We need a six-axis arc welding robot for firms that weld steel frames and seats in two shifts. They run the cells themselves and pay for every repair, so their own fitters must be able to change a motor without disturbing its reducer. Plan on 400 a year. It's a mid-priced machine: cost matters, but a stopped line costs the customer more.

It has to carry 5 kg, torch included, on an ISO 9409-1-40-4-M6 flange. The seams lie 700 to 1,200 mm above the floor, and the wrist must get 1,100 mm out from the robot's centre line anywhere in that band, over the clamps along the front of the jigs. The base should swing 150° each way. Axis speeds from floor to tool are 120, 110, 120, 220, 220 and 360°/s, and it should come back to a point within 0.2 mm. Keep it under 160 kg for the customers' hoists. The foot must stay inside a 450 mm square and take the four M16 anchors they already have, on a 460 mm circle. Controller and welding supply stand in their own cabinets. The controller gives 200 V three-phase for 2,150 W of motors. Wire is 0.8 to 1.2 mm, at up to 350 A with shielding gas.

Expect spatter, fume and grinding dust. The arm must not drop when the power fails, a torch that hits a clamp must not wreck the wrist, and welding current must never find its way through the arm. We have a general machine shop, a paint line and an assembly hall. Around us are foundries for iron and light metals, sheet-metal and welding firms, plastics moulders, a forge, printing services and the usual drive and bearing dealers.

## Design

**1. What the seam asks of the arm**

The worst static case is the arm stretched level with 5 kg at the flange. With estimated masses, the shoulder carries (26 × 0.35 + 6.7 × 0.75 + 4.9 × 1.12 + 2.6 × 1.2 + 5 × 1.33) kg m × 9.81 = about 290 N m. The elbow carries about 67 N m.

Repeatability rules out ordinary gearing. At 1,426 mm from the swivel axis, 3 arcminutes of backlash is 1.2 mm. All six axes therefore use strain wave reducers.

**2. Reaching over the clamps**

A column puts the shoulder axis 955 mm above the floor, near the middle of the seam band, and 95 mm ahead of the swivel axis. The upper arm is a rigid L with legs of 458 and 535 mm, which puts the elbow 704 mm from the shoulder. A straight link would fill the line between them. The L leaves about 250 mm free above that line for clamps.

The forearm is 485 mm from elbow to bend axis. It could sit in the upper arm's plane, but its tail, with the roll motor, reaches 216 mm behind the elbow and would strike the L. I hang it alongside, 286 mm away, where it swings through 200°. The wrist is offset 112 mm back toward the middle.

**3. Holding the shoulder up**

The shoulder reducer is rated at 294 N m, so 290 N m of dead weight leaves almost none of that for motion. A larger drive would add weight and use up the motor power. A tension spring from turret to upper arm costs less. Stretched level, it pulls 654 N at 126 mm, or 82 N m, which leaves about 210 N m. The spring slackens as the arm rises, so the worst case is about 240 N m, near 20° above level. Its price is range: beyond 75° forward it would lie on the turret.

**4. Sharing out 2,150 W**

| Axis | Motor, W | Reduction | Motor speed, rpm | Rated torque, N m |
|---|---|---|---|---|
| Swivel | 750 | 1.5 × 100 | 3,000 | 200 |
| Shoulder | 750 | 160 | 2,933 | 294 |
| Elbow | 400 | 160 | 3,200 | 132 |
| Roll | 100 | 80 | 2,933 | 19 |
| Bend | 100 | 2 × 50 | 3,667 | 16 |
| Twist | 50 | 80 | 4,800 | 6 |

- The first two motors may turn at 3,000 rpm, the others at 5,000.
- With the load's centre 100 mm past the flange, roll needs about 16 N m and bend about 12.
- Twist holds 5 kg up to 6 / (5 × 9.81) = 122 mm off its axis.
- Every motor has a spring-applied brake. The shoulder's holds 3.8 × 160 = 608 N m.

Shoulder, elbow and twist outputs run in crossed roller bearings, which take tilting in one row. The roll tube has two angular contact bearings 246 mm apart.

The shoulder's flexspline is held by eight M6 screws on a 50 mm circle. At 9.5 kN each and a friction of 0.15 they carry 285 N m, but the peak is 640. A diamond-coated shim with a friction of 0.45 raises this to 855 N m.

**5. Links that are also housings**

The turret, upper arm, elbow hub, forearm, front forearm and wrist housing are sand castings in A356. Each joins its machined seats and the cable space in one piece. Milling them from solid would waste most of the metal, and 400 a year doesn't repay steel dies for six cored shapes. The upper arm's 119 mm tube has a 6 mm wall. The shoulder's peak of 640 N m over 57,300 mm³ gives 11 MPa, so stiffness and pouring set the wall.

The column is grey iron. It stands still, so its weight costs no torque. Its anchors sit in pockets at the corners of a 390 mm foot, because an outer flange round a 460 mm circle would leave the 450 mm square.

**6. Wire, current and a torch that gives way**

The 4.1 kg feeder sits on the knee of the L, about 0.2 m ahead of the shoulder axis when the arm is stretched. On the forearm, at 0.95 m, it would add about 30 N m. It stands on an insulating pad and bushes.

The torch's live body lies in a glass-epoxy sleeve. A phenolic disc and bushes at the flange are the second barrier.

A 600 N spring presses three domed pins of the torch arm into seats on a 62 mm circle. The arm tips over two pins, 15.5 mm from the centre, at 600 × 0.0155 = 9.3 N m. A switch then trips the cabinet's safety relay.

**7. Cables through six joints**

- The cables of the five motors above the column rise through a 44 mm liner in the swivel. Two conduits loop past the shoulder and elbow.
- At the roll axis, six 2.6 mm leads wind 3.2 times round the tube and take up the range like a clock spring.
- The twist motor's leads pass through the hollow bend reducer.
- Each motor cable ends in a plug, and the harness divides into three looms.
- The welding services stay outside, where they can be changed quickly.

**Making**

- Sand casting: seven pieces, with 1.2° draft and 2 mm of stock on machined faces. Bearing and gear seats are bored to H7.
- Turning: output hubs and roll tube in 42CrMo4 with ground seats; carrier, table and motor adapters in 6061; clamp rings in C45.
- Milling from plate: torch arm, torch clamp and bend motor bracket.
- Sheet: the arm's flat covers cut by laser from 3 mm aluminium, and four spun caps with 2 mm walls.
- Nylon powder printing: the hood over the bevel gears, whose shape doesn't repay a mould at this volume.
- Bought: motors, reducers, bearings, seals, belt, bevel gears, balancing spring, conduits, feeder and torch.

**Assembly and service**

1. Build the swivel drive on its carrier and lower it into the column. Add table and turret.
2. Push in the shoulder output. Mesh the circular spline while the flexspline is still round, then fit the motor with its wave generator.
3. Screw on the upper arm. Build the elbow the same way, then add hub and forearm.
4. Set the bevel mesh with two shims, screw the roll tube to the front forearm, and slide both into the forearm. Fit rear bearing, lock nut and roll drive from the tail.
5. Fit wrist, twist drive, looms and covers.
6. Hang the spring with the arm leaning back, where it is slackest. Add feeder, torch mount and torch.

At shoulder, elbow and roll the circular spline stays screwed in its casting when the motor is drawn. The bend motor goes in before its reducer. To draw it later, hood and bevel gear come off first; it then lifts off two short dowels, but must be tilted past the reducer's back to leave through the duct.

**Check against the brief**

- Payload 5 kg: met by the static torques above; acceleration is to be tested.
- Reach 1,100 mm: met. At the band's lower end, the worse one, it is 95 + √(1,189² − 255²) = 1,256 mm.
- Swing ±150°: met. The overtravel switch trips at 152.5°.
- Speeds: within the motors' top speeds, though the swivel's motor then runs at its limit of 3,000 rpm. Swivel torque falls from 200 N m at 107°/s to about 160 at 120°/s, and twist falls below 6 N m above about 225°/s, so fast moves accelerate more gently. Lifting 240 N m at 110°/s takes 240 × 1.92 = 461 W at the shoulder; whether its motor gives that at 2,933 rpm after losses must be worked out.
- Return within 0.2 mm: to be tested.
- Mass under 160 kg: specified at 141 kg without cables, which is what the estimates for the pieces add up to. This leaves 160 − 141 = 19 kg for cables, stronger stops and the longer drives; to be weighed with all of them.
- Foot, anchors, flange, voltage and motor power: met, with a 390 mm foot, 18 mm holes on 460 mm, four M6 on 40 mm, and 200 V motors of 2,150 W in all.
- Wire, welding current and gas: not shown. Feeder, sockets and torch must be chosen by ratings for 0.8 to 1.2 mm wire, gas and 350 A; how long the air-cooled torch bears 350 A is to be tested.
- Holding without power: met. The brakes hold 608 N m at the shoulder against 290 even without the spring, 203 at the elbow against 67, 26 at roll against 16, 32 at bend against 12 and 23 at twist against 6.
- Motor change without disturbing the reducer: missed at shoulder, elbow and roll. The toothed parts stay meshed, but the wave generator comes out on the motor's shaft and must be moved to the new one. To be tried at bend, where the reducer blocks the straight way out. Missed narrowly at twist, though its wave generator stays behind on a shaft of its own. With the brake released, the coupling's two set screws are turned to the wrist's window in turn. They lie 12 mm above the key's highest way through it and 25 mm in from the wall's inner edge, so a ball-ended key leans atan(12 / 25) = 26°, and it may lean only 25°: the screws must sit a few millimetres lower in the coupling. At shoulder, elbow and roll the wave generator needs a shaft held in bearings of its own, and a coupling from which the motor can be drawn; these drives grow longer and heavier, and must be shown to fit. At the swivel, removal through the 90 × 172 mm service opening is to be tried.
- Torch collision: release at 9.3 N m by calculation; to be tested. The mount tilts 5°, about 25 mm at the nozzle, so we still need the speed from which the robot stops within that.
- Insulation, spatter, dust, and motor temperature under closed covers: to be tested.
- Life in two shifts: not shown. That of reducers, bearings and spring has to be calculated from a typical welding cycle.
- Cost: not costed; castings and bought drives are to be priced for 400 a year.

Two weak spots remain. The hard stops take a slow overrun, but a runaway at full speed would wreck them. Swivel, shoulder and elbow need stronger posts and dogs with longer buffers, which stop the stretched arm and its 5 kg from full speed; the energy, with the motor still pushing, has to be worked out, and shoulder and elbow may lose a few degrees of range. The model below has neither these stops nor the separate wave generator shafts at shoulder, elbow and roll, nor the lower coupling screws at twist yet, and mustn't be released until it has all three. The twist leads turn 120° over 270 mm of free length, so their life must be proven.

design.py (build123d, millimetres) builds the pieces and their assembly, and ends with product, the parts list, where each made piece names the folder of its shop programs. Part 1 of 6:

FILE: design.py
"""Six-axis arc welding robot on a column: L-shaped upper arm, side-hung forearm, offset wrist, wire feeder and torch."""

import functools
import math
from typing import NamedTuple

from build123d import *


# ---------------------------------------------------------------- axes and links
TURRET_Z = 805  # underside of the turret
SHOULDER_X, SHOULDER_Z = 95, 150  # shoulder axis, from the swivel axis and the turret's underside
ARM_Y = -126  # middle plane of the upper arm
ARM_RISE, ARM_REACH = 458, 535  # the two legs of its L
ROLL_Y = 160  # forearm axis
FOREARM = 485  # elbow axis to bend axis
WRIST_Y = 48  # twist axis
FLANGE_Z = -142  # tool flange, from the bend axis
LEAN, ELBOW_ANGLE, BEND_ANGLE = 21, 14.5, -41
SWIVEL_RANGE = (-150, 150)
LEAN_RANGE = (-75, 75)  # from upright; further forward the spring would lie on the turret
ELBOW_RANGE = (-90, 110)
ROLL_RANGE, BEND_RANGE, TWIST_RANGE = (-170, 170), (-120, 120), (-200, 200)  # from a straight wrist
OVERRUN = 4  # degrees from the end of the shoulder's and the elbow's range to the hard stop

# ---------------------------------------------------------------- shop sizes
DRAFT = math.tan(math.radians(1.2))
STOCK = 2  # on the machined faces of castings
PRINT = 25  # length of core prints
PLAY, BIG_PLAY = 0.04, 0.1  # comes off a pilot, and off one of over 100 mm
FIT = 0.02  # the play of a pilot that centres gears
PRESS = 0.02  # the interference of a pressed seat
PINCH = 0.2  # gap under a ring that clamps a bearing
RING_LAP = 2  # a retainer centres on so much of its bearing
SET_BACK = RING_LAP + PINCH
LEAD_IN = 0.5
EDGE_BREAK, SHEET_BREAK = 0.5, 0.2  # where a hand meets a casting's machined faces, and the cut edges of what is too long or too thin to tumble
PITCH = {3: 0.5, 4: 0.7, 5: 0.8, 6: 1, 8: 1.25, 10: 1.5, 12: 1.75}
CLEAR = {3: 3.4, 4: 4.5, 5: 5.5, 6: 6.6, 8: 9, 10: 11, 12: 13.5}
HEAD = {3: 5.5, 4: 7, 5: 8.5, 6: 10, 8: 13, 10: 16, 12: 18}  # ISO 4762
SINK = {3: 6.5, 4: 8, 5: 10, 6: 11, 8: 14, 10: 18, 12: 20}
BUTTON = {3: (5.7, 1.65, 2), 4: (7.6, 2.2, 2.5), 6: (10.5, 3.3, 4)}  # ISO 7380: head, its height, key
KEY = {3: 2.5, 4: 3, 5: 4, 6: 5, 8: 6, 10: 8, 12: 10}
COVER = 3  # flat aluminium covers
SHELL = 2  # spun caps
SHIM = 0.15  # friction shims under the flexsplines
CORD = 2  # O-rings
X, Y, Z = Vector(1, 0, 0), Vector(0, 1, 0), Vector(0, 0, 1)


# ---------------------------------------------------------------- features
class Holes(NamedTuple):
    """Like holes: their mouths, the way out of the metal, and a counterbore (diameter, depth)."""
    points: list
    out: Vector
    d: float
    depth: float
    kind: str = "drill"  # or "tap", "ream"
    through: bool = True
    sink: tuple = (0, 0)
    pitch: float = 0
    point: float = 0.18  # the height of the drill's cone, by its diameter


class Bore(NamedTuple):
    """A round seat that goes depth into the face at 'at'. core: the hole that is there already; island: a spigot that stays."""
    at: tuple
    out: Vector
    d: float
    depth: float
    core: float = 0
    island: float = 0
    lead: float = 0


class Flat(NamedTuple):
    """A rectangular face or window, size across the two other axes, cut depth into the face at 'at'."""
    at: tuple
    out: Vector
    size: tuple
    depth: float
    corner: float = 10
    rim: float = 0  # only a band of this width holds metal


class Rim(NamedTuple):
    """The outer edge of the machined face round 'at', which is broken. room: how far the cutter's tip may go down beside it; with none, it is filed."""
    at: Vector
    out: Vector
    room: float = 2
    size: float = EDGE_BREAK


class Groove(NamedTuple):
    """A groove round the Z axis, from the diameter d down to root."""
    d: float
    root: float
    z0: float
    z1: float


def sin(a):
    return math.sin(math.radians(a))


def cos(a):
    return math.cos(math.radians(a))


def across(axis):
    """The two other axes, in alphabetical order."""
    return [a for a in (X, Y, Z) if abs(a.dot(axis)) < 0.5]


def around(centre, axis, pcd, angles, start=0):
    """Points on a bolt circle: so many, evenly spaced, or at these angles."""
    u, v = across(axis)
    if isinstance(angles, int):
        angles = [start + 360 * k / angles for k in range(angles)]
    return [Vector(centre) + (u * cos(a) + v * sin(a)) * (pcd / 2) for a in angles]


def grid(centre, axis, wide, high):
    u, v = across(axis)
    return [Vector(centre) + u * (i * wide / 2) + v * (j * high / 2) for i, j in ((1, 1), (-1, 1), (-1, -1), (1, -1))]


def tapped(points, out, m, depth, through=False, pitch=0, sink=(0, 0)):
    return Holes(points, out, m, depth, "tap", through, sink, pitch or PITCH[m])


def cleared(points, out, m, depth, sunk=0):
    return Holes(points, out, CLEAR[m], depth, sink=(SINK[m], sunk) if sunk else (0, 0))


def reamed(points, out, d, depth, through=False):
    return Holes(points, out, d, depth, "ream", through)


def inward(centre, axis, d, angles, make):
    """Holes toward an axis; make(points, out) gives each its kind."""
    return [make([p], (p - Vector(centre)).normalized()) for p in around(centre, axis, d, angles)]


def radial(z, d, angles, make):
    return inward(Z * z, Z, d, angles, make)


def zero_mark(points, out):
    """A dimple. At an axis's zero two of them face each other across its seam, and tell in which turn of the motor the encoder's stored zero lies."""
    return Holes(points, out, 2, 1.5, through=False, point=0.3)


def faced(at, out, d, core=0, island=0, stock=STOCK + 3):
    """Takes the casting's stock off a round face."""
    return Bore(Vector(at) + out * stock, out, d, stock, core, island)


def spun(profile, origin=(0, 0, 0), axis=Z):
    """A body of revolution from (diameter, height) points."""
    plane = Plane(origin, z_dir=axis)
    outline = Wire.make_polygon([plane.from_local_coords((d / 2, 0, h)) for d, h in profile])
    return Solid.revolve(Face(outline), 360, Axis(origin, axis))


def rod(a, b, d, d_end=None):
    a, b = Vector(a), Vector(b)
    return spun([(0, 0), (d, 0), (d_end or d, (b - a).length), (0, (b - a).length)], a, (b - a).normalized())


def outline(centre, axis, corners, r=0):
    """A closed wire square to the axis, from points on the two other axes; a third number is that corner's radius."""
    u, v = across(axis)
    points = [Vector(centre) + u * c[0] + v * c[1] for c in corners]
    edges, ends = [], []
    for k, here in enumerate(points):
        radius = corners[k][2] if len(corners[k]) > 2 else r
        back, on = (points[k - 1] - here).normalized(), (points[(k + 1) % len(points)] - here).normalized()
        half = math.acos(back.dot(on)) / 2
        ends.append((here + back * (radius / math.tan(half)), here + on * (radius / math.tan(half))))
        if radius:
            edges.append(Edge.make_three_point_arc(ends[-1][0], here + (back + on).normalized() * (radius / math.sin(half) - radius), ends[-1][1]))
    edges += [Edge.make_line(a[1], b[0]) for a, b in zip(ends, ends[1:] + ends[:1]) if (a[1] - b[0]).length > 1e-6]
    return Wire.combine(edges)[0]


def rectangle(u0, u1, v0, v1):
    return [(u0, v0), (u1, v0), (u1, v1), (u0, v1)]


def prism(axis, h0, h1, corners, r=0):
    return Solid.extrude(Face(outline(axis * h0, axis, corners, r)), axis * (h1 - h0))


def drafted(axis, h0, parting, h1, box, r):
    """A rounded block (u0, u1, v0, v1) that is widest at the parting."""
    def at(h):
        less = abs(h - parting) * DRAFT
        return outline(axis * h, axis, rectangle(box[0] + less, box[1] - less, box[2] + less, box[3] - less), r)
    return Solid.make_loft([at(h) for h in sorted({h0, parting, h1})], ruled=True)


def narrowed(d, h, parting):
    """What the draft leaves of a diameter at h."""
    return d - 2 * abs(h - parting) * DRAFT


def barrel(centre, axis, h0, parting, h1, d, edge=0):
    """A round boss along the pull, widest at the parting."""
    d0, d1 = (narrowed(d, h, parting) for h in (h0, h1))
    return spun([(0, h0), (d0, h0), *([(d, parting)] if h0 < parting < h1 else []), *([(d1, h1 - edge)] if edge else []), (d1 - 2 * edge, h1), (0, h1)], centre, axis)


def gable(pull, up, low, high, span=400):
    """Room between two faces that lie along the pull: they close in from the parting by the draft."""
    side, less = pull.cross(up), min(span * DRAFT, (high - low) / 2 - 1)
    span = less / DRAFT
    corners = [up * low, up * (low + less) + pull * span, up * (high - less) + pull * span, up * high, up * (high - less) - pull * span, up * (low + less) - pull * span]
    return Solid.extrude(Face(Wire.make_polygon([c - side * 600 for c in corners])), side * 1200)


def tool_room(cut):
    """What the tools of one feature take away."""
    if isinstance(cut, Groove):
        return [spun(bush(cut.root, cut.d + 1, cut.z0, cut.z1))]
    if isinstance(cut, Flat):
        (wide, high), at = cut.size, Vector(cut.at)
        return [Solid.extrude(Face(outline(at, cut.out, rectangle(-wide / 2, wide / 2, -high / 2, high / 2), cut.corner)), cut.out * -cut.depth)]
    if isinstance(cut, Bore):
        mouth = [(cut.d + 2 * cut.lead, 0), (cut.d, -cut.lead)] if cut.lead else [(cut.d, 0)]
        return [spun([(cut.island, 0), *mouth, (cut.d, -cut.depth), (cut.island, -cut.depth)], cut.at, cut.out)]
    (sink, sunk), d, depth = cut.sink, cut.d, cut.depth
    top = [(sink, 3), (sink, -sunk), (d, -sunk)] if sink else [(d, 1)]
    if cut.through:
        end = [(d, -depth - 0.5), (0, -depth - 0.5)]
    else:
        core, run_on = {"tap": (d - cut.pitch, 2 * cut.pitch), "ream": (d - 0.2, 1), "drill": (d, 0)}[cut.kind]
        end = [(d, -depth), *([(core, -depth), (core, -depth - run_on)] if run_on else []), (0, -depth - run_on - cut.point * core)]
    return [spun([(0, top[0][1]), *top, *end], p, cut.out) for p in cut.points]


def machine(cuts):
    """Cuts the features into the piece that is being built."""
    for cut in cuts:
        add(tool_room(cut), mode=Mode.SUBTRACT)


def broken(steps, edge=LEAD_IN):
    """A turned section, (diameter, z) anticlockwise, with a chamfer on each square outside corner."""
    out = []
    for before, here, after in zip(steps[-1:] + steps[:-1], steps, steps[1:] + steps[:1]):
        a, b = (Vector((p[0] - here[0]) / 2, p[1] - here[1]) for p in (before, after))
        square = abs(a.normalized().dot(b.normalized())) < 1e-6 and b.cross(a).Z > 0
        if here[0] and square and min(a.length, b.length) > 2.5 * edge:
            out += [(here[0] + 2 * edge * w.normalized().X, here[1] + edge * w.normalized().Y) for w in (a, b)]
        else:
            out.append(here)
    return out


def half_section(steps):
    """The sketch of a turned piece, in the XZ plane."""
    return Face(Wire.make_polygon([(d / 2, 0, z) for d, z in steps]))


def turned(steps, cuts=(), edge=LEAD_IN):
    with BuildPart() as piece:
        revolve(half_section(broken(steps, edge)), Axis.Z)
        machine(cuts)
    return piece.part


def bush(bore, d, z0, z1):
    return [(bore, z0), (d, z0), (d, z1), (bore, z1)]


class Plate(NamedTuple):
    """A flat cover: its outline, and holes as (x, y, diameter) or, for a slot along x, (x, y, width, length)."""
    corners: list
    holes: list
    thickness: float = COVER
    r: float = 4


def flat_sketch(plate):
    with BuildSketch() as sketch:
        add(Face(outline((0, 0, 0), Z, plate.corners, plate.r)))
        for x, y, d, *length in plate.holes:
            with Locations((x, y)):
                SlotOverall(length[0], d, mode=Mode.SUBTRACT) if length else Circle(d / 2, mode=Mode.SUBTRACT)
    return sketch.sketch


def make_cover(plate, cuts=()):
    sketch = flat_sketch(plate)
    with BuildPart() as cover:
        extrude(sketch, plate.thickness, dir=Z)
        machine(cuts)
    return cover.part


def disc(d, holes, thickness):
    return Plate(rectangle(-d / 2, d / 2, -d / 2, d / 2), holes, thickness, d / 2)


def screw_holes(points, m):
    return [(p[0], p[1], CLEAR[m]) for p in map(tuple, points)]


class Cap(NamedTuple):
    """A spun cap, by its inside: from the crown at z = 0, (diameter, z, corner radius) out to the rim."""
    line: list
    holes: list = []


def cap_line(cap, out=0):
    """The inside, or the skin that lies so far outside it, as an open wire in the XZ plane."""
    points = [Vector(0, 0, 0), *(Vector(d / 2, 0, z) for d, z, _ in cap.line)]
    ways = [(b - a).normalized() for a, b in zip(points, points[1:])]
    normals = [Vector(w.Z, 0, -w.X) for w in ways]
    edges, start = [], points[0] + normals[0] * out
    for k, (_, _, r) in enumerate(cap.line[:-1]):
        turn = math.copysign(1, ways[k].cross(ways[k + 1]).Y)
        half = math.acos(ways[k].dot(ways[k + 1])) / 2
        centre = points[k + 1] - ways[k] * (r * math.tan(half)) + normals[k] * (turn * r)
        arc = [centre + n * (out - turn * r) for n in (normals[k], (normals[k] + normals[k + 1]).normalized(), normals[k + 1])]
        edges += [Edge.make_line(start, arc[0]), Edge.make_three_point_arc(*arc)]
        start = arc[2]
    return Wire([*edges, Edge.make_line(start, points[-1] + normals[-1] * out)])


def make_cap(cap):
    inside, outside = cap_line(cap), cap_line(cap, SHELL)
    section = Face(Wire.combine([*inside.edges(), *outside.edges(), Edge.make_line(inside @ 0, outside @ 0), Edge.make_line(inside @ 1, outside @ 1)])[0])
    with BuildPart() as piece:
        revolve(section, Axis.Z)
        machine(cap.holes)
    return piece.part


def rim_wire(part, rim):
    level = [f for f in part.faces().filter_by(Plane(rim.at, z_dir=rim.out)) if abs((f.center() - rim.at).dot(rim.out)) < 0.01]
    return min((f.outer_wire() for f in level), key=lambda wire: (wire.bounding_box().center() - rim.at).length)


def cast(casting, cuts, rims=()):
    """A machined casting: its skin, less its cores, less what the tools take."""
    skin, cores = casting
    with BuildPart() as piece:
        add(skin)
        for core in cores:
            add(core, mode=Mode.SUBTRACT)
        machine(cuts)
        for rim in rims:
            chamfer(rim_wire(piece.part, rim).edges(), rim.size)
    return piece.part


def frame(origin, z, x=None):
    return Plane(origin, x_dir=x, z_dir=z).location


# ---------------------------------------------------------------- bought drive parts
class Servo(NamedTuple):
    """AC servo motor: flange face at z = 0, body above it, shaft below."""
    watts: int
    rpm: tuple  # rated, top
    torque: float
    brake: float
    square: float
    length: float
    pilot: float
    pcd: float
    screw: int
    shaft: float
    shaft_length: float
    key: float
    end_screw: int
    grams: int
    socket: float = 0.6  # where its socket begins, as a share of the length

    @property
    def flange(self):
        return self.square / 10 + 1

    @property
    def corners(self):
        return (45, 225) if self.square == 40 else (45, 135, 225, 315)

    def holes(self, z):
        return around((0, 0, z), Z, self.pcd, self.corners)

    @property
    def end_thread(self):
        return tapped([Z * -self.shaft_length], -Z, self.end_screw, 2.5 * self.end_screw)

    @property
    def plug(self):
        """Where the lead goes in."""
        return Vector(self.square / 2 + 5, 0, self.length * self.socket)


SERVO_750 = Servo(750, (2000, 3000), 3.58, 3.8, 80, 150, 70, 90, 5, 19, 35, 6, 5, 3800)
SERVO_400 = Servo(400, (3000, 5000), 1.27, 1.27, 60, 118, 50, 70, 4, 14, 30, 5, 5, 1700)
SERVO_100 = Servo(100, (3000, 5000), 0.32, 0.32, 40, 102, 30, 46, 4, 8, 25, 3, 3, 640)
SERVO_50 = Servo(50, (3000, 5000), 0.16, 0.29, 40, 88, 30, 46, 4, 8, 25, 3, 3, 520)
BEND_SERVO = SERVO_100._replace(socket=0.16)  # its socket is on the stator, and lies open in the duct
SOCKET_LENGTH = 16
COLLAR = 6  # the motor shaft's shoulder stands so far out of the flange face
PILOT_HEIGHT = 2.5


def servo_section(m):
    """The body's outline: a square whose corners are cut back for the screws."""
    side, corner = m.square / 2, (m.pcd / 2 - HEAD[m.screw] / 2 - 1) * math.sqrt(2) - m.square / 2
    return [(side, -corner), (side, corner), (corner, side), (-corner, side), (-side, corner), (-side, -corner), (-corner, -side), (corner, -side)]


def keyway(m, z0, z1):
    """DIN 6885, in a hub."""
    return prism(Z, z0, z1, rectangle(-m.key / 2, m.key / 2, 0, m.shaft / 2 + m.key * 0.46))


def servo_socket(m):
    """Keyed."""
    return prism(Z, m.plug.Z, m.plug.Z + SOCKET_LENGTH, rectangle(m.square / 2, m.plug.X + 4, -6, 6), 1)


def make_servo_stator(m):
    with BuildPart() as stator:
        add(prism(Z, 0, m.flange, rectangle(-m.square / 2, m.square / 2, -m.square / 2, m.square / 2), m.square / 10))
        add(prism(Z, m.flange, m.length * 0.55, servo_section(m)))
        add(rod((0, 0, -PILOT_HEIGHT), (0, 0, 0), m.pilot))
        if m.socket < 0.55:
            add(servo_socket(m))
        add(rod((0, 0, m.flange + 3), (0, 0, m.length * 0.55 - 4), m.square / 2 + 1), mode=Mode.SUBTRACT)
        Hole(m.shaft / 2 + 2.05)
        machine([cleared(m.holes(m.flange), Z, m.screw, m.flange)])
    return stator.part


def make_servo_rotor(m, keyed=True):
    with BuildPart() as rotor:
        add(rod((0, 0, -m.shaft_length), (0, 0, m.length * 0.9), m.shaft))
        add(rod((0, 0, -COLLAR), (0, 0, m.length * 0.55 - 0.5), m.shaft + 4))
        add(rod((0, 0, m.flange + 4), (0, 0, m.length * 0.55 - 5), m.square / 2))  # magnets
        add(rod((0, 0, m.length * 0.55 + 2.5), (0, 0, m.length * 0.55 + 5.5), m.square * 0.6))  # brake disc
        add(rod((0, 0, m.length * 0.9 - 1), (0, 0, m.length * 0.9), m.square * 0.6))  # code disc
        if keyed:
            add(prism(Z, 2 - m.shaft_length, -COLLAR - 2, rectangle(-m.key / 2, m.key / 2, 0, m.shaft / 2 + m.key * 0.4)))
        machine([m.end_thread])
    return rotor.part


def make_servo_brake(m):
    with BuildPart() as brake:
        add(prism(Z, m.length * 0.55, m.length * 0.8, servo_section(m)))
        if m.socket > 0.55:
            add(servo_socket(m))
        add(rod((0, 0, m.length * 0.55 + 2), (0, 0, m.length * 0.55 + 6), m.square * 0.6 + 2), mode=Mode.SUBTRACT)
        add(rod((0, 0, 0), (0, 0, m.length), m.shaft + 1), mode=Mode.SUBTRACT)
    return brake.part


def make_servo_encoder(m):
    d = m.pcd - HEAD[m.screw] - 2
    with BuildPart() as encoder:
        add(rod((0, 0, m.length * 0.8), (0, 0, m.length), min(d, m.square)))
        fillet(encoder.edges().filter_by(GeomType.CIRCLE).sort_by(Axis.Z)[-1], 2)
        add(rod((0, 0, m.length * 0.8), (0, 0, m.length - 3), m.square * 0.6 + 4), mode=Mode.SUBTRACT)
    return encoder.part


class Cup(NamedTuple):
    """Strain wave component set: the circular spline stands on z = 0, the cup hangs below, the motor comes from above."""
    size: int
    d: float
    width: float
    pcd: float
    screw: int
    length: float
    boss: float
    bore: float
    boss_pcd: float
    boss_screws: int
    hub_rise: float
    hub: float
    washer: float
    grams: int

    @property
    def teeth_d(self):
        return self.size * 2.54

    @property
    def low(self):
        return self.hub_rise + self.width - self.length

    @property
    def boss_top(self):
        return self.low + round(0.084 * self.teeth_d, 1)

    @property
    def motor_z(self):
        return self.width + self.hub_rise + COLLAR

    def rim_holes(self, z):
        return around((0, 0, z), Z, self.pcd, 12)

    def boss_holes(self, z):
        return around((0, 0, z), Z, self.boss_pcd, self.boss_screws)

    def rim_threads(self, centre, out, depth, through=False):
        """In the housing that seats the circular spline."""
        return tapped(around(centre, out, self.pcd, 12), out, self.screw, depth, through)


CUP_40 = Cup(40, 135, 17, 120, 6, 53, 64, 32, 50, 8, 7.4, 36, 4, 1700)
CUP_32 = Cup(32, 110, 14, 100, 5, 44, 52, 26, 40, 8, 6.2, 31, 3, 890)
CUP_17 = Cup(17, 60, 6.5, 54, 3, 32.5, 27.2, 11, 19, 6, 4.6, 18.8, 2, 150)


def make_circular_spline(c):
    return turned(bush(c.teeth_d * 1.002, c.d, 0, c.width), [cleared(c.rim_holes(c.width), Z, c.screw, c.width)])


def make_flexspline(c):
    d, t = 0.993 * c.teeth_d, 0.012 * c.teeth_d
    with BuildPart() as cup:
        revolve(half_section([(c.bore, c.low), (c.boss, c.low), (c.boss, c.low + t / 2), (d - 8 * t, c.low + t / 2), (d - t, c.low + 4 * t), (d - t, -t), (d, 0), (d, c.width), (d - 3 * t, c.width),
                              (d - 3 * t, c.low + 4.5 * t), (d - 9 * t, c.low + 1.5 * t), (c.boss, c.low + 1.5 * t), (c.boss, c.boss_top), (c.bore, c.boss_top)]), Axis.Z)
        machine([cleared(c.boss_holes(c.boss_top), Z, c.screw, c.boss_top - c.low)])
    return cup.part


def generator_end(c, m):
    """The hub's lower end: half a millimetre past the shaft, so that the end screw clamps it."""
    return c.motor_z - m.shaft_length - 0.5


def make_wave_generator(c, m):
    ball, track = 0.07 * c.teeth_d, 0.82 * c.teeth_d
    with BuildPart() as plug:
        add(rod((0, 0, 0), (0, 0, c.width - 0.3), 0.95 * c.teeth_d))
        add(spun(bush(track - 0.8 * ball, track + 0.8 * ball, c.width / 2, c.width)), mode=Mode.SUBTRACT)
        add([Solid.make_sphere(ball / 2).moved(Pos(p)) for p in around((0, 0, c.width / 2), Z, track, 23)])
        add(rod((0, 0, generator_end(c, m)), (0, 0, c.width + c.hub_rise), c.hub))
        Hole(m.shaft / 2)
        add(keyway(m, -20, 40), mode=Mode.SUBTRACT)
    return plug.part


class Unit(NamedTuple):
    """Hollow strain wave unit on its own crossed roller bearing: flange seat at z = 0, output above, input below."""
    d: float
    flange: float
    pcd: float
    screws: int
    screw: int
    body: float
    depth: float
    out_z: float
    length: float
    bore: float
    shaft: float
    out_d: float
    out_pcd: float
    out_screw: int
    in_d: float
    in_pcd: float
    in_screw: int

    @property
    def in_z(self):
        return self.out_z + 1 - self.length

    @property
    def flange_holes(self):
        return cleared(around((0, 0, self.flange), Z, self.pcd, self.screws), Z, self.screw, self.flange)

    @property
    def out_holes(self):
        return tapped(around((0, 0, self.out_z), Z, self.out_pcd, 12), Z, self.out_screw, 2 * self.out_screw)

    @property
    def in_holes(self):
        return tapped(around((0, 0, self.in_z), Z, self.in_pcd, 6), -Z, self.in_screw, 5.5)


UNIT_45 = Unit(195, 16, 180, 18, 6, 160, 44, 32, 85, 52, 62, 134, 100, 8, 70, 61, 4)
UNIT_17 = Unit(84, 7, 74, 12, 3, 64, 28.5, 20, 56.5, 19, 24, 54, 40, 3, 32, 25.5, 3)


def make_unit_housing(u):
    return turned([(u.shaft + 0.9, -u.depth), (u.body, -u.depth), (u.body, 0), (u.d, 0), (u.d, u.flange), (u.body, u.flange), (u.body, u.out_z - 1), (u.out_d + 0.9, u.out_z - 1), (u.out_d + 0.9, 2), (u.shaft + 0.9, 2)],
                  [u.flange_holes])


def make_unit_output(u):
    return turned([(u.shaft + 0.9, 2.3), (u.out_d, 2.3), (u.out_d, u.out_z), (u.shaft + 5, u.out_z), (u.shaft + 5, u.out_z - 2), (u.shaft + 0.9, u.out_z - 2)], [u.out_holes])


def make_unit_input(u):
    with BuildPart() as shaft:
        revolve(half_section([(u.bore, u.in_z), (u.in_d, u.in_z), (u.in_d, -u.depth - 0.4), (u.shaft, -u.depth - 0.4), (u.shaft, u.out_z + 1), (u.bore, u.out_z + 1)]), Axis.Z)
        machine([u.in_holes])
    return shaft.part


class Bearing(NamedTuple):
    bore: float
    d: float
    width: float


def make_bearing_ring(b, outer):
    """One ring of a rolling bearing; the row of rollers or balls is drawn as a ridge on the inner one."""
    track, h, mid = (b.bore + b.d) / 2, min(b.width, (b.d - b.bore) / 2) * 0.26, b.width / 2
    if outer:
        return turned([(track + 0.5, 0), (b.d, 0), (b.d, b.width), (track + 0.5, b.width), (track + 0.5, mid + h), (track + 0.5 + 2 * h, mid), (track + 0.5, mid - h)])
    return turned([(b.bore, 0), (track - 0.5, 0), (track - 0.5, mid - h), (track + 2 * h, mid), (track - 0.5, mid + h), (track - 0.5, b.width), (b.bore, b.width)])


def make_shaft_seal(s):
    """DIN 3760 A: its back at z = 0, the lip toward +z."""
    wall = (s.d - s.bore) / 4
    with BuildPart() as seal:
        revolve(half_section([(s.bore + 1, 0), (s.d, 0), (s.d, s.width), (s.d - wall, s.width), (s.d - wall, 2), (s.bore + 1.6 * wall, 2), (s.bore + 1.6 * wall, s.width - 1), (s.bore + 1, s.width - 1), (s.bore - 0.4, s.width - 2.5), (s.bore + 1, s.width - 4)]), Axis.Z)
    return seal.part


def ring_groove(bore, z):
    """For an O-ring on a pilot: it is squeezed by a quarter, and fills 78% of the groove."""
    return Groove(bore, bore - 1.5 * CORD, z - 1.35, z + 1.35)


def make_o_ring(bore):
    with BuildPart() as ring:
        Torus((bore - CORD) / 2, CORD / 2)
    return ring.part


@functools.cache
def make_cap_screw(m, length):
    """ISO 4762."""
    with BuildPart() as screw:
        revolve(half_section([(0, -length), (m * 0.8, -length), (m, m * 0.1 - length), (m, 0), (HEAD[m], 0), (HEAD[m], m * 0.9), (HEAD[m] - m * 0.2, m), (0, m)]), Axis.Z)
        with BuildSketch(Plane.XY.offset(m)):
            RegularPolygon(KEY[m] / 2, 6, major_radius=False)
        extrude(amount=-0.55 * m, mode=Mode.SUBTRACT)
    return screw.part


@functools.cache
def make_button_screw(m, length):
    """ISO 7380."""
    head, high, key = BUTTON[m]
    with BuildPart() as screw:
        with BuildSketch(Plane.XZ):
            with BuildLine():
                side = Polyline((key * 0.58, high), (0, high), (0, -length), (m * 0.4, -length), (m / 2, m * 0.1 - length), (m / 2, 0), (head / 2, 0), (head / 2, high * 0.15))
                RadiusArc(side @ 0, side @ 1, head * 0.6)
            make_face()
        revolve(axis=Axis.Z)
        with BuildSketch(Plane.XY.offset(high)):
            RegularPolygon(key / 2 - 0.01, 6, major_radius=False)
        extrude(amount=-0.35 * m, mode=Mode.SUBTRACT)
    return screw.part


@functools.cache
def make_set_screw(m, length):
    """ISO 4026."""
    with BuildPart() as screw:
        revolve(half_section([(0, -length), (m * 0.76, -length), (m, m * 0.12 - length), (m, 0), (0, 0)]), Axis.Z)
        with BuildSketch():
            RegularPolygon(m / 4, 6, major_radius=False)
        extrude(amount=-0.4 * min(length, m), mode=Mode.SUBTRACT)
    return screw.part


@functools.cache
def make_dowel(d, length):
    """ISO 2338."""
    return turned(bush(0, d, 0, length))


@functools.cache
def make_bush(bore, d, length):
    return turned(bush(bore, d, 0, length), edge=min(LEAD_IN, (d - bore) / 10))


@functools.cache
def make_hexagon(flats, height, bore):
    with BuildPart() as nut:
        with BuildSketch():
            RegularPolygon(flats / 2, 6, major_radius=False)
            Circle(bore / 2, mode=Mode.SUBTRACT)
        extrude(amount=height)
    return nut.part


# ---------------------------------------------------------------- column
BLEND, SMALL_BLEND = 5, 3  # where the parts of a casting meet
COLUMN_D, COLUMN_WALL, COLUMN_MOUTH, COLUMN_TOP = 320, 7, 304, TURRET_Z - 2
COLUMN_TURN = -45  # its foot stands with a corner to the front
FOOT, FOOT_HEIGHT, FOOT_WALL, LUG = 390, 130, 8, 22  # square skirt, and the plate under each anchor
POCKET_BACK, POCKET_WIDE, POCKET_MOUTH = 186, 66, 140
ANCHOR_PCD, ANCHOR_HOLE = 460, 18  # four M16 anchors
ANCHORS, ANCHOR_SEAT = around((0, 0, 0), Z, ANCHOR_PCD, 4, 45), (31, 21)  # the spot face for each washer, ISO 7089 M16, with room for an anchor that stands off centre: diameter, height
CARRIER_Z, CARRIER_D, CARRIER = 738, 296, 20  # the swivel drive's plate lies on a ledge
LEDGE, LEDGE_BORE, LEDGE_PCD = 24, 252, 276
PANEL_X, PANEL_Z, PANEL, PANEL_SCREWS, PANEL_WINDOW = -146, 300, (128, 210), (110, 192), (90, 172)  # the connector panel lies in a recess
PANEL_WALL = 8  # near the tube's wall, so that both freeze together
SERVICE_Z = 570  # a like opening, to belt, motor and switches
PANEL_SEAT = (PANEL[0] + 24, PANEL[1] + 6)  # milled into the floor of each recess


def foot_plan(less=0):
    """The skirt: a square with a pocket for an anchor at each corner."""
    half, out = FOOT / 2 - less, []
    for k, a in enumerate((45, 135, 225, 315)):
        mouth = half * math.sqrt(2) - POCKET_MOUTH / 2
        local = [(mouth, -POCKET_MOUTH / 2 + less / 3), (POCKET_BACK - less, -POCKET_WIDE / 2 - less / 3), (POCKET_BACK - less, POCKET_WIDE / 2 + less / 3), (mouth, POCKET_MOUTH / 2 - less / 3)]
        out += [(r * cos(a) - t * sin(a), r * sin(a) + t * cos(a), 6) for r, t in local]
        if k % 2 == 0:
            out.append((0, (half + 3) * (1 - k), 0))
    return out


@functools.cache
def column_casting():
    inside, half, low = COLUMN_D - 2 * COLUMN_WALL, FOOT / 2, -STOCK - FOOT / 2 * DRAFT
    lugs = [(half - 1, half - 1, 30), (0, half + 3, 0), (1 - half, half - 1, 30), (1 - half, 1 - half, 30), (0, -half - 3, 0), (half - 1, 1 - half, 30)]
    with BuildPart() as skin:
        add(rod((0, 0, 100), (0, 0, COLUMN_TOP + 10), COLUMN_D) & gable(X, Z, 0, COLUMN_TOP + STOCK + COLUMN_D / 2 * DRAFT))
        add(prism(Z, -20, 150, foot_plan()) & gable(X, Z, low, FOOT_HEIGHT + 2))
        fillet(skin.edges(Select.NEW), BLEND)
        add(prism(Z, -20, 40, [(x * 0.995, y * 0.995, r) for x, y, r in lugs]) & gable(X, Z, low, LUG + 4))
        add([drafted(X, -170, -170, PANEL_X - STOCK, (-90, 90, z - PANEL[1] / 2 - 7, z + PANEL[1] / 2 + 7), 8) for z in (PANEL_Z, SERVICE_Z)], mode=Mode.SUBTRACT)
    with BuildPart() as core:
        add(spun([(0, -2 * PRINT), (inside - 8, -2 * PRINT), (inside, 0), (inside, CARRIER_Z - LEDGE - 6), (LEDGE_BORE, CARRIER_Z - LEDGE), (LEDGE_BORE, CARRIER_Z + STOCK), (CARRIER_D - 2 * STOCK, CARRIER_Z + STOCK),
                  (CARRIER_D - 2 * STOCK, CARRIER_Z + 10), (COLUMN_MOUTH, CARRIER_Z + 14), (COLUMN_MOUTH, COLUMN_TOP + 2 * PRINT - 6), (COLUMN_MOUTH - 8, COLUMN_TOP + 2 * PRINT), (0, COLUMN_TOP + 2 * PRINT)]))
        add(prism(Z, -40, 150, foot_plan(FOOT_WALL)) & gable(X, Z, -PRINT, FOOT_HEIGHT + 2 - COLUMN_WALL))
        for z in (PANEL_Z, SERVICE_Z):
            add(drafted(X, -170, -170, PANEL_X + PANEL_WALL, (-90, 90, z - PANEL[1] / 2 - 14, z + PANEL[1] / 2 + 14), 8), mode=Mode.SUBTRACT)
            add(drafted(X, PANEL_X - PRINT, -120, -120, (-PANEL_WINDOW[0] / 2, PANEL_WINDOW[0] / 2, z - PANEL_WINDOW[1] / 2, z + PANEL_WINDOW[1] / 2), 10))
    return skin.part, [core.part]


COLUMN_CUTS = [
    Flat((0, 0, -8), -Z, (FOOT + 20, FOOT + 20), 8, rim=95),
    Holes(ANCHORS, -Z, ANCHOR_HOLE, LUG + 3),
    faced((0, 0, COLUMN_TOP), Z, COLUMN_D + 6, core=COLUMN_D - 20, stock=7),
    Bore((0, 0, CARRIER_Z + 13), Z, CARRIER_D, 13, core=LEDGE_BORE),
    tapped(around((0, 0, CARRIER_Z), Z, LEDGE_PCD, 12, 15), Z, 8, 17),
    *[Flat((PANEL_X - 4, 0, z), -X, PANEL_SEAT, 4, rim=36) for z in (PANEL_Z, SERVICE_Z)],
    tapped([p for z in (PANEL_Z, SERVICE_Z) for p in grid((PANEL_X, 0, z), X, *PANEL_SCREWS)], -X, 5, PANEL_WALL, True),
    *radial(COLUMN_TOP - 5, COLUMN_D, [-COLUMN_TURN], zero_mark),
]
COLUMN_RIMS = [Rim(Vector(0, 0, 0), -Z), Rim(Z * COLUMN_TOP, Z)]
PANEL_STEPS = [(Vector(PANEL_X - STOCK, 0, z + s * PANEL_SEAT[1] / 2), -Z * s) for z in (PANEL_Z, SERVICE_Z) for s in (1, -1)]  # the middle of each seat's end, and the way it faces


def make_column():
    with BuildPart() as column:
        add(cast(column_casting(), [*COLUMN_CUTS, *(faced(p + Z * ANCHOR_SEAT[1], Z, ANCHOR_SEAT[0]) for p in ANCHORS)], COLUMN_RIMS))
        mouths = column.edges().filter_by(GeomType.CIRCLE).filter_by(lambda e: abs(2 * e.radius - ANCHOR_HOLE) < 0.01)
        seats = column.edges().filter_by(GeomType.ELLIPSE).filter_by(lambda e: any((e.arc_center - p).cross(Z).length < 0.1 for p in ANCHORS))
        steps = column.edges().filter_by(Axis.Y).filter_by(lambda e: any((e.center() - p).length < 0.1 for p, _ in PANEL_STEPS))
        chamfer(mouths + seats + steps, EDGE_BREAK)  # the rims of the spot faces are filed
    return column.part


# ---------------------------------------------------------------- turret; its origin is on the swivel axis, in its underside
DECK_D, DECK = 324, 15
DECK_PCD, DECK_SCREWS, DECK_DOWEL = 276, (72, 96, 120, 165, -72, -96, -120, -165), 108
DECK_PILOT = 80
BOX_FRONT, BOX_HALF, BOX_TOP, TURRET_WALL = -10, 68, 102, 7
LID_SCREWS = [(-25, 59), (-25, -59), (-137, 59), (-137, -59)]
SIDE_CENTRE, SIDE_PLATE, SIDE_SCREWS, SIDE_WINDOW = (-76, 66), (130, 68), (104, 54), (84, 58)
SIDE_OUTLET = (-84, 76)
PEDESTAL_Y = (-8, 96)
HOUSING_D, HOUSING_Y = 206, (-57, 100)  # the shoulder drive's drum
SPRING_Y, SPRING_LOW, SPRING_HIGH = -30, (-55, 121), (-74, 484)  # the balancer's plane, and its pins from the shoulder axis on turret and arm
BALL_WIDTH, PIN_WASHER = 16, (12.1, 26, 3)  # rod ends, ISO 12240-4 K; each ball is clamped on a hardened washer
LOW_PIN_Y, HIGH_PIN_Y = (SPRING_Y + s * (BALL_WIDTH / 2 + PIN_WASHER[2]) for s in (1, -1))
LUG_BACK = 4  # the far face of the lug that takes the lower pin
STOP_AT, STOP_D = Vector(SHOULDER_X, -106, 19), 32  # a steel post in a urethane sleeve, on a pad of the deck
SHOULDER_BEARING, SHOULDER_SEAL = Bearing(100, 150, 20), Bearing(110, 130, 12)
SHOULDER_SPLINE_Y, SHOULDER_BEARING_Y, SHOULDER_ADAPTER_Y = 20, -43, 39
SHOULDER_RING_D, SHOULDER_PCD, SHOULDER_PILOT = 182, 166, 146  # retainer and motor adapter
SHOULDER_SEAT, SHOULDER_WEB = 11.5, 13  # the circular spline sits so deep in the casting, on a web of this thickness
MOTOR_COVER_PCD = 194
SHOULDER = Vector(SHOULDER_X, 0, SHOULDER_Z)
LOCK_HOLE = tapped([Vector(158, 50, 56)], X, 10, 25, sink=(20, 12.5))
LEAD_CLIP_Y, LEAD_CLIP_ANGLE, LEAD_CLIP_TURN = 32, -6, 28  # the clip of the shoulder motor's lead
LEAD_CLIP_HOLE = tapped(around(SHOULDER + Y * LEAD_CLIP_Y, Y, narrowed(HOUSING_D, LEAD_CLIP_Y, 0), [LEAD_CLIP_ANGLE]), Vector(cos(LEAD_CLIP_ANGLE), DRAFT, sin(LEAD_CLIP_ANGLE)).normalized(), 5, 10)
FEED_RIB, FEED_RIB_PCD, FEED_RIB_ANGLE = 36, 180, -63  # inside the drum, over the pedestal's solid front: the bearing's ring is fed through it as it freezes
MARK_GAP = 3.5  # from a zero mark to its seam


@functools.cache
def turret_casting():
    w, (y0, y1), low = TURRET_WALL, HOUSING_Y, -STOCK - DECK_D / 2 * DRAFT
    lug, ring, web = SHOULDER + Vector(SPRING_LOW[0], 0, SPRING_LOW[1]), SHOULDER_BEARING_Y + SHOULDER_BEARING.width, SHOULDER_SPLINE_Y - SHOULDER_WEB
    with BuildPart() as skin:
        add(rod((0, 0, -20), (0, 0, 30), DECK_D) & gable(Y, Z, low, DECK + 2))
        add(drafted(Y, -BOX_HALF - STOCK, 0, BOX_HALF, (-200, BOX_FRONT, 4, BOX_TOP + STOCK + 2), 3) & rod((0, 0, 0), (0, 0, 120), DECK_D - 2))
        add(drafted(Y, *PEDESTAL_Y[:1], 0, PEDESTAL_Y[1], (BOX_FRONT - 6, 200, 6, BOX_TOP - 4), 8) & rod((0, 0, 0), (0, 0, 160), DECK_D - 8))
        fillet(skin.edges(Select.NEW), SMALL_BLEND)
        add(spun([(0, 6), (80, 6), (76, 78), (0, 96)]))  # hood over the cable way
        add(barrel(SHOULDER, Y, y0 - STOCK, 0, y1 + STOCK, HOUSING_D))
        fillet(skin.edges(Select.NEW), BLEND)
        add(drafted(Y, STOP_AT.Y - 21, 0, 0, (STOP_AT.X - 23, STOP_AT.X + 23, 6, STOP_AT.Z + 4.5), 3) & rod((0, 0, 0), (0, 0, 30), DECK_D - 2))
        add(drafted(Y, LOW_PIN_Y - STOCK, 0, LUG_BACK, (lug.X - 19, lug.X + 19, lug.Z - 55, lug.Z + 19), 17))
        fillet(skin.edges(Select.NEW), SMALL_BLEND)
    with BuildPart() as drum:
        add(spun([(0, y0 - PRINT), (176, y0 - PRINT), (180, y0), (180, SHOULDER_BEARING_Y), (144, SHOULDER_BEARING_Y), (144, ring - STOCK), (132, ring - STOCK), (132, ring + 6), (186, ring + 14),
                  (186, web + 2), (148, web + 7), (136, web), (104, web), (104, SHOULDER_SPLINE_Y + STOCK), (CUP_40.d - 2 * STOCK, SHOULDER_SPLINE_Y + STOCK), (CUP_40.d - 2 * STOCK, SHOULDER_SPLINE_Y + SHOULDER_SEAT + STOCK),
                  (140, SHOULDER_SPLINE_Y + SHOULDER_SEAT + STOCK), (140, SHOULDER_ADAPTER_Y + STOCK), (186, SHOULDER_ADAPTER_Y + STOCK), (185, y1), (182, y1 + PRINT), (0, y1 + PRINT)], SHOULDER, Y))
        add([rod(p + Y * ring, p + Y * SHOULDER_SPLINE_Y, FEED_RIB) for p in around(SHOULDER, Y, FEED_RIB_PCD, [FEED_RIB_ANGLE])], mode=Mode.SUBTRACT)
    with BuildPart() as box:
        add(prism(Y, w - BOX_HALF + 4, BOX_HALF - w, rectangle(-200, BOX_FRONT - w, DECK + 1, BOX_TOP - 14), 4) & rod((0, 0, 0), (0, 0, 120), DECK_D - 4 - 2 * w))
        add(prism(Y, PEDESTAL_Y[0] + w, PEDESTAL_Y[1] - w, rectangle(BOX_FRONT, 124, DECK + 1, 80), 4) & rod((0, 0, 0), (0, 0, 120), DECK_D - 10 - 2 * w) - rod(SHOULDER - Y * 70, SHOULDER + Y * 120, HOUSING_D - 2))
        add(spun([(0, -PRINT), (54, -PRINT), (60, 0), (64, 20), (60, 66), (0, 82)]) - rod(SHOULDER - Y * 70, SHOULDER + Y * 120, HOUSING_D - 1))
        add(drafted(Y, -50, 0, 50, (-200, BOX_FRONT - 18, 70, BOX_TOP + PRINT), 6) & rod((0, 0, 0), (0, 0, 160), DECK_D - 26))
        add(drafted(Y, -BOX_HALF - PRINT, -40, -40, (SIDE_CENTRE[0] - SIDE_WINDOW[0] / 2, SIDE_CENTRE[0] + SIDE_WINDOW[0] / 2, SIDE_CENTRE[1] - SIDE_WINDOW[1] / 2 - 3, SIDE_CENTRE[1] + SIDE_WINDOW[1] / 2 - 3), 8))
    return skin.part, [drum.part, box.part]


TURRET_CUTS = [
    faced((0, 0, 0), -Z, DECK_D + 6, core=50, stock=7),
    Bore((0, 0, 0), -Z, DECK_PILOT, 5, core=54, lead=LEAD_IN),
    reamed(around((0, 0, 0), Z, DECK_PCD, [DECK_DOWEL]), -Z, 8, 9),
    Flat((BOX_FRONT - 80, 0, BOX_TOP + 5), Z, (162, 2 * BOX_HALF + 24), 5, rim=40),
    tapped([Vector(x, y, BOX_TOP) for x, y in LID_SCREWS], Z, 4, 8),
    cleared(around((0, 0, DECK + 1), Z, DECK_PCD, DECK_SCREWS), Z, 8, DECK + 1, sunk=6),
    tapped([STOP_AT + Z * 2], Z, 12, STOP_AT.Z + 2, True, sink=(STOP_D + 2, 2)),
    faced(SHOULDER + Y * HOUSING_Y[0], -Y, HOUSING_D + 4, core=176),
    Bore(SHOULDER + Y * HOUSING_Y[0], -Y, SHOULDER_RING_D + 3, SHOULDER_BEARING_Y + SET_BACK - HOUSING_Y[0], core=144),
    Bore(SHOULDER + Y * (SHOULDER_BEARING_Y + SET_BACK), -Y, SHOULDER_BEARING.d, SHOULDER_BEARING.width - SET_BACK, core=132, lead=LEAD_IN),
    tapped(around(SHOULDER + Y * (SHOULDER_BEARING_Y + SET_BACK), Y, SHOULDER_PCD, 10), -Y, 6, 14),
    Bore(SHOULDER + Y * (SHOULDER_SPLINE_Y - SHOULDER_WEB - 1), -Y, 108, SHOULDER_WEB + 3.5, core=104),  # cut in line with the bearing's seat; the spline's seat is centred on it
    faced(SHOULDER + Vector(SPRING_LOW[0], LOW_PIN_Y, SPRING_LOW[1]), -Y, 42, stock=3),
    tapped([SHOULDER + Vector(SPRING_LOW[0], LOW_PIN_Y, SPRING_LOW[1])], -Y, 12, 23, True),
    Flat((SIDE_CENTRE[0] - 4, -BOX_HALF - 4, SIDE_CENTRE[1] + 3), -Y, (SIDE_PLATE[0] + 20, SIDE_PLATE[1] + 14), 4),
    tapped(grid((SIDE_CENTRE[0], -BOX_HALF, SIDE_CENTRE[1]), Y, *SIDE_SCREWS), -Y, 4, 7),
    faced(SHOULDER + Y * HOUSING_Y[1], Y, HOUSING_D + 4, core=180),
    Bore(SHOULDER + Y * (SHOULDER_ADAPTER_Y + 4), Y, SHOULDER_RING_D + 2, 4, core=140),
    Bore(SHOULDER + Y * SHOULDER_ADAPTER_Y, Y, SHOULDER_PILOT, SHOULDER_ADAPTER_Y - SHOULDER_SPLINE_Y - SHOULDER_SEAT, core=130, lead=LEAD_IN),
    Bore(SHOULDER + Y * (SHOULDER_SPLINE_Y + SHOULDER_SEAT), Y, CUP_40.d, SHOULDER_SEAT, core=108, lead=LEAD_IN),
    CUP_40.rim_threads(SHOULDER + Y * SHOULDER_SPLINE_Y, Y, SHOULDER_WEB, True),
    tapped(around(SHOULDER + Y * SHOULDER_ADAPTER_Y, Y, SHOULDER_PCD, 8, 22.5), Y, 8, 16),
    tapped(around(SHOULDER + Y * HOUSING_Y[1], Y, MOTOR_COVER_PCD, 4, 45), Y, 4, 9),
    LOCK_HOLE,
    LEAD_CLIP_HOLE,
    *radial(DECK / 3, DECK_D, [0], zero_mark),
    *inward(SHOULDER + Y * (HOUSING_Y[0] + MARK_GAP), Y, narrowed(HOUSING_D, HOUSING_Y[0] + MARK_GAP, 0), [0], zero_mark),
]
TURRET_RIMS = [Rim(Vector(0, 0, 0), -Z), Rim(SHOULDER + Y * HOUSING_Y[0], -Y), Rim(SHOULDER + Y * HOUSING_Y[1], Y), Rim(Vector(SIDE_CENTRE[0], 0, BOX_TOP), Z, 0)]


def make_turret():
    return cast(turret_casting(), TURRET_CUTS, TURRET_RIMS)


# ---------------------------------------------------------------- upper arm; its origin is on the shoulder axis, z along the first leg
DRUM_D, DRUM_Y, DRUM_WEB = 210, (-191, -60), 16
DRUM_PCD, DRUM_SCREWS = 192, (0, 90, 180, 270)
DRUM_MOUTH, DRUM_BOSS, DRUM_BOSS_LONG = 190, 10, 14  # the rim is as thin as the drum's wall, with a boss for each screw of the cover
LEG_D, LEG_END_D, KNEE_R, ARM_WALL = 119, 97, 84, 6
GUSSET, GUSSET_LOW, GUSSET_TOP, GUSSET_HALF = 63, 390, 523, 50
GUSSET_SCREWS = (98, 78)
PAD_Y, PAD_START, PAD_HALF, OUTLET_X = -183, 416, 36, 444  # the flat for the elbow conduit
PAD_FLOOR = 11  # it is cored out from inside, down to the length of the fitting's thread
ELBOW_D, ELBOW_Y = 140, (-184, -72)
ELBOW_BEARING, ELBOW_SEAL = Bearing(70, 100, 13), Bearing(80, 95, 8)
ELBOW_SPLINE_Y, ELBOW_PILOT, ELBOW_ADAPTER_PCD, ELBOW_RING_PCD = -120, 116, 126, 120
ELBOW_LEAD_Y, ELBOW_SEAT_Y = -161, -141  # where the elbow motor's lead passes the drum's wall, and where its adapter's seat begins
ELBOW_SEAT = 9  # the circular spline sits so deep in the casting
ELBOW_STOP_R, ELBOW_STOP_Y = 87, -60
STAY_X, STAY_Z = ARM_REACH - 12, ARM_RISE + 73
HUB_PILOT = 3  # each output hub reaches so far into its link
SHOULDER_HUB_PCD, ELBOW_HUB_PCD = 84, 58
DOG, DOG_WIDE = 17, 16  # cast stop dogs
ELBOW = Vector(ARM_REACH, 0, ARM_RISE)
DRUM_PLUGS = inward(Y * (ARM_Y - 6), Y, DRUM_D, (-20, 200), lambda p, out: tapped(p, out, 10, 9, True))  # plugged ports, through which the loom is hooked and drawn into the leg
LIMIT_ANGLES, LIMIT_THREAD = (-40, 220), 18  # plugged holes in the stop's plane; an M10 x 20 cap screw in one ends the lean at 38 degrees on that side
LIMIT_HOLES = inward(Y * STOP_AT.Y, Y, DRUM_D, LIMIT_ANGLES, lambda p, out: tapped(p, out, 10, LIMIT_THREAD, True))


def leg(wall):
    """The L: a tube up, a quarter bend and a tapering tube forward."""
    d, turn = LEG_D - 2 * wall, Vector(KNEE_R, ARM_Y, ARM_RISE - KNEE_R)
    knee = Solid.revolve(Face(Wire.make_circle(d / 2, Plane((0, ARM_Y, turn.Z)))), 90, Axis(turn, Y))
    return [rod((0, ARM_Y, 40), (0, ARM_Y, turn.Z), d), knee, rod((KNEE_R, ARM_Y, ARM_RISE), (ARM_REACH - 25, ARM_Y, ARM_RISE), d, LEG_END_D - 2 * wall)]


def dog(centre, r, angle, y):
    """A stop dog on a drum, at this angle about +Y from +X."""
    return drafted(Y, y - 4, y, y + 26, (r - 8, r + DOG, -DOG_WIDE / 2, DOG_WIDE / 2), 3).moved(Pos(centre) * Rot(0, angle, 0))


def dog_angles(pin, r, joint_range):
    """Where the two dogs stand so that they meet the pin just past the ends of the range."""
    gap = OVERRUN + math.degrees((STOP_D + DOG_WIDE) / 2 / r)
    return pin - joint_range[1] - gap, pin - joint_range[0] + gap

@functools.cache
def upper_arm_casting():
    w, (y0, y1), (e0, e1), pin = ARM_WALL, DRUM_Y, ELBOW_Y, Vector(SPRING_HIGH[0], 0, SPRING_HIGH[1])
    with BuildPart() as skin:
        add(leg(0))
        add(drafted(Y, ARM_Y - GUSSET_HALF, ARM_Y, ARM_Y + GUSSET_HALF, (-GUSSET, GUSSET, GUSSET_LOW, GUSSET_TOP + STOCK + 1), 6) - prism(Y, -200, 0, [(0, GUSSET_LOW - 1), (GUSSET + 1, GUSSET_LOW - 1), (GUSSET + 1, ARM_RISE)]))
        fillet(skin.edges(Select.NEW), BLEND)
        add(barrel((0, 0, 0), Y, y0 - STOCK, ARM_Y, y1 + STOCK, DRUM_D))
        fillet(skin.edges(Select.NEW), BLEND)
        add(barrel(ELBOW, Y, e0 - STOCK, ARM_Y, e1, ELBOW_D))
        add(Solid.make_loft([outline(Y * ARM_Y, Y, rectangle(PAD_START - 50, ARM_REACH, ARM_RISE - PAD_HALF - 4, ARM_RISE + PAD_HALF + 4), 4),
                             outline(Y * PAD_Y, Y, rectangle(PAD_START, ARM_REACH - 5, ARM_RISE - PAD_HALF, ARM_RISE + PAD_HALF), 4)]))
        add(barrel(pin, Y, ARM_Y - 6, ARM_Y, HIGH_PIN_Y + STOCK, 36))
        fillet(skin.edges(Select.NEW), BLEND)
        add(barrel(ELBOW - X * ELBOW_STOP_R, Y, ARM_Y, ARM_Y, ELBOW_STOP_Y + STOCK, STOP_D + 2))
        fillet(skin.edges(Select.NEW), BLEND)
        add(spun([(0, -20), (30, -20), (26, STOCK), (0, STOCK + 0.5)], (STAY_X, ARM_Y, STAY_Z)))
        add([dog((0, 0, 0), DRUM_D / 2, a, ARM_Y) for a in dog_angles(90, DRUM_D / 2 + DOG / 2, LEAN_RANGE)])
        fillet(skin.edges(Select.NEW), BLEND)
    with BuildPart() as core:
        add(leg(w))
        add(Solid.make_loft([outline(Y * y, Y, rectangle(x, ARM_REACH - 40, ARM_RISE - PAD_HALF + w, ARM_RISE + PAD_HALF - w), 6) for x, y in ((PAD_START - 40, ARM_Y - 5), (PAD_START + 2, PAD_Y + PAD_FLOOR))]))
        add(rod(ELBOW + Y * -200, ELBOW + Y * -50, ELBOW_D - 6), mode=Mode.SUBTRACT)
        add(prism(Y, ARM_Y - GUSSET_HALF + w, ARM_Y + GUSSET_HALF - w, [(w + 1 - GUSSET, GUSSET_LOW + w + 1), (0, GUSSET_LOW + w + 1), (GUSSET - w - 1, ARM_RISE), (GUSSET - w - 1, GUSSET_TOP - 18), (w + 1 - GUSSET, GUSSET_TOP - 18)], 4))
        add(drafted(Y, ARM_Y - 30, ARM_Y, ARM_Y + 30, (-41, 41, ARM_RISE, GUSSET_TOP + PRINT), 6))
        add(spun([(0, y0 - PRINT), (DRUM_MOUTH - 4, y0 - PRINT), (DRUM_MOUTH, y0), (DRUM_D - 2 * w - 4, y0 + 24), (DRUM_D - 2 * w - 4, y1 - DRUM_WEB + 2), (DRUM_D - 30, y1 - DRUM_WEB + 5), (130, y1 - DRUM_WEB + 5),
                  (118, y1 - DRUM_WEB - STOCK), (54, y1 - DRUM_WEB - STOCK), (50, y1 + PRINT), (0, y1 + PRINT)], (0, 0, 0), Y))
        add(spun([(0, e0 - PRINT), (108, e0 - PRINT), (ELBOW_PILOT - 2 * STOCK, e0), (ELBOW_PILOT - 2 * STOCK, ELBOW_SPLINE_Y - ELBOW_SEAT - STOCK), (CUP_32.d - 2 * STOCK, ELBOW_SPLINE_Y - ELBOW_SEAT - STOCK),
                  (CUP_32.d - 2 * STOCK, ELBOW_SPLINE_Y - STOCK), (82, ELBOW_SPLINE_Y - STOCK), (82, ELBOW_SPLINE_Y + 16), (88, ELBOW_SPLINE_Y + 20), (88, e1 - ELBOW_BEARING.width + STOCK),
                  (95, e1 - ELBOW_BEARING.width + STOCK), (95, e1), (92, e1 + PRINT), (0, e1 + PRINT)], ELBOW, Y))
        add([rod(p - Y * (STOCK + 1), p + Y * DRUM_BOSS_LONG, DRUM_BOSS) for p in around(Y * y0, Y, DRUM_PCD, DRUM_SCREWS)], mode=Mode.SUBTRACT)
        add([rod(h.points[0], h.points[0] - h.out * LIMIT_THREAD, 30, 20) for h in LIMIT_HOLES], mode=Mode.SUBTRACT)
        add(prism(X, ARM_REACH - 85, ARM_REACH - 45, rectangle(ELBOW_LEAD_Y - 9, ARM_Y - 17, ARM_RISE - 13, ARM_RISE + 13), 9))
    return skin.part, [core.part]
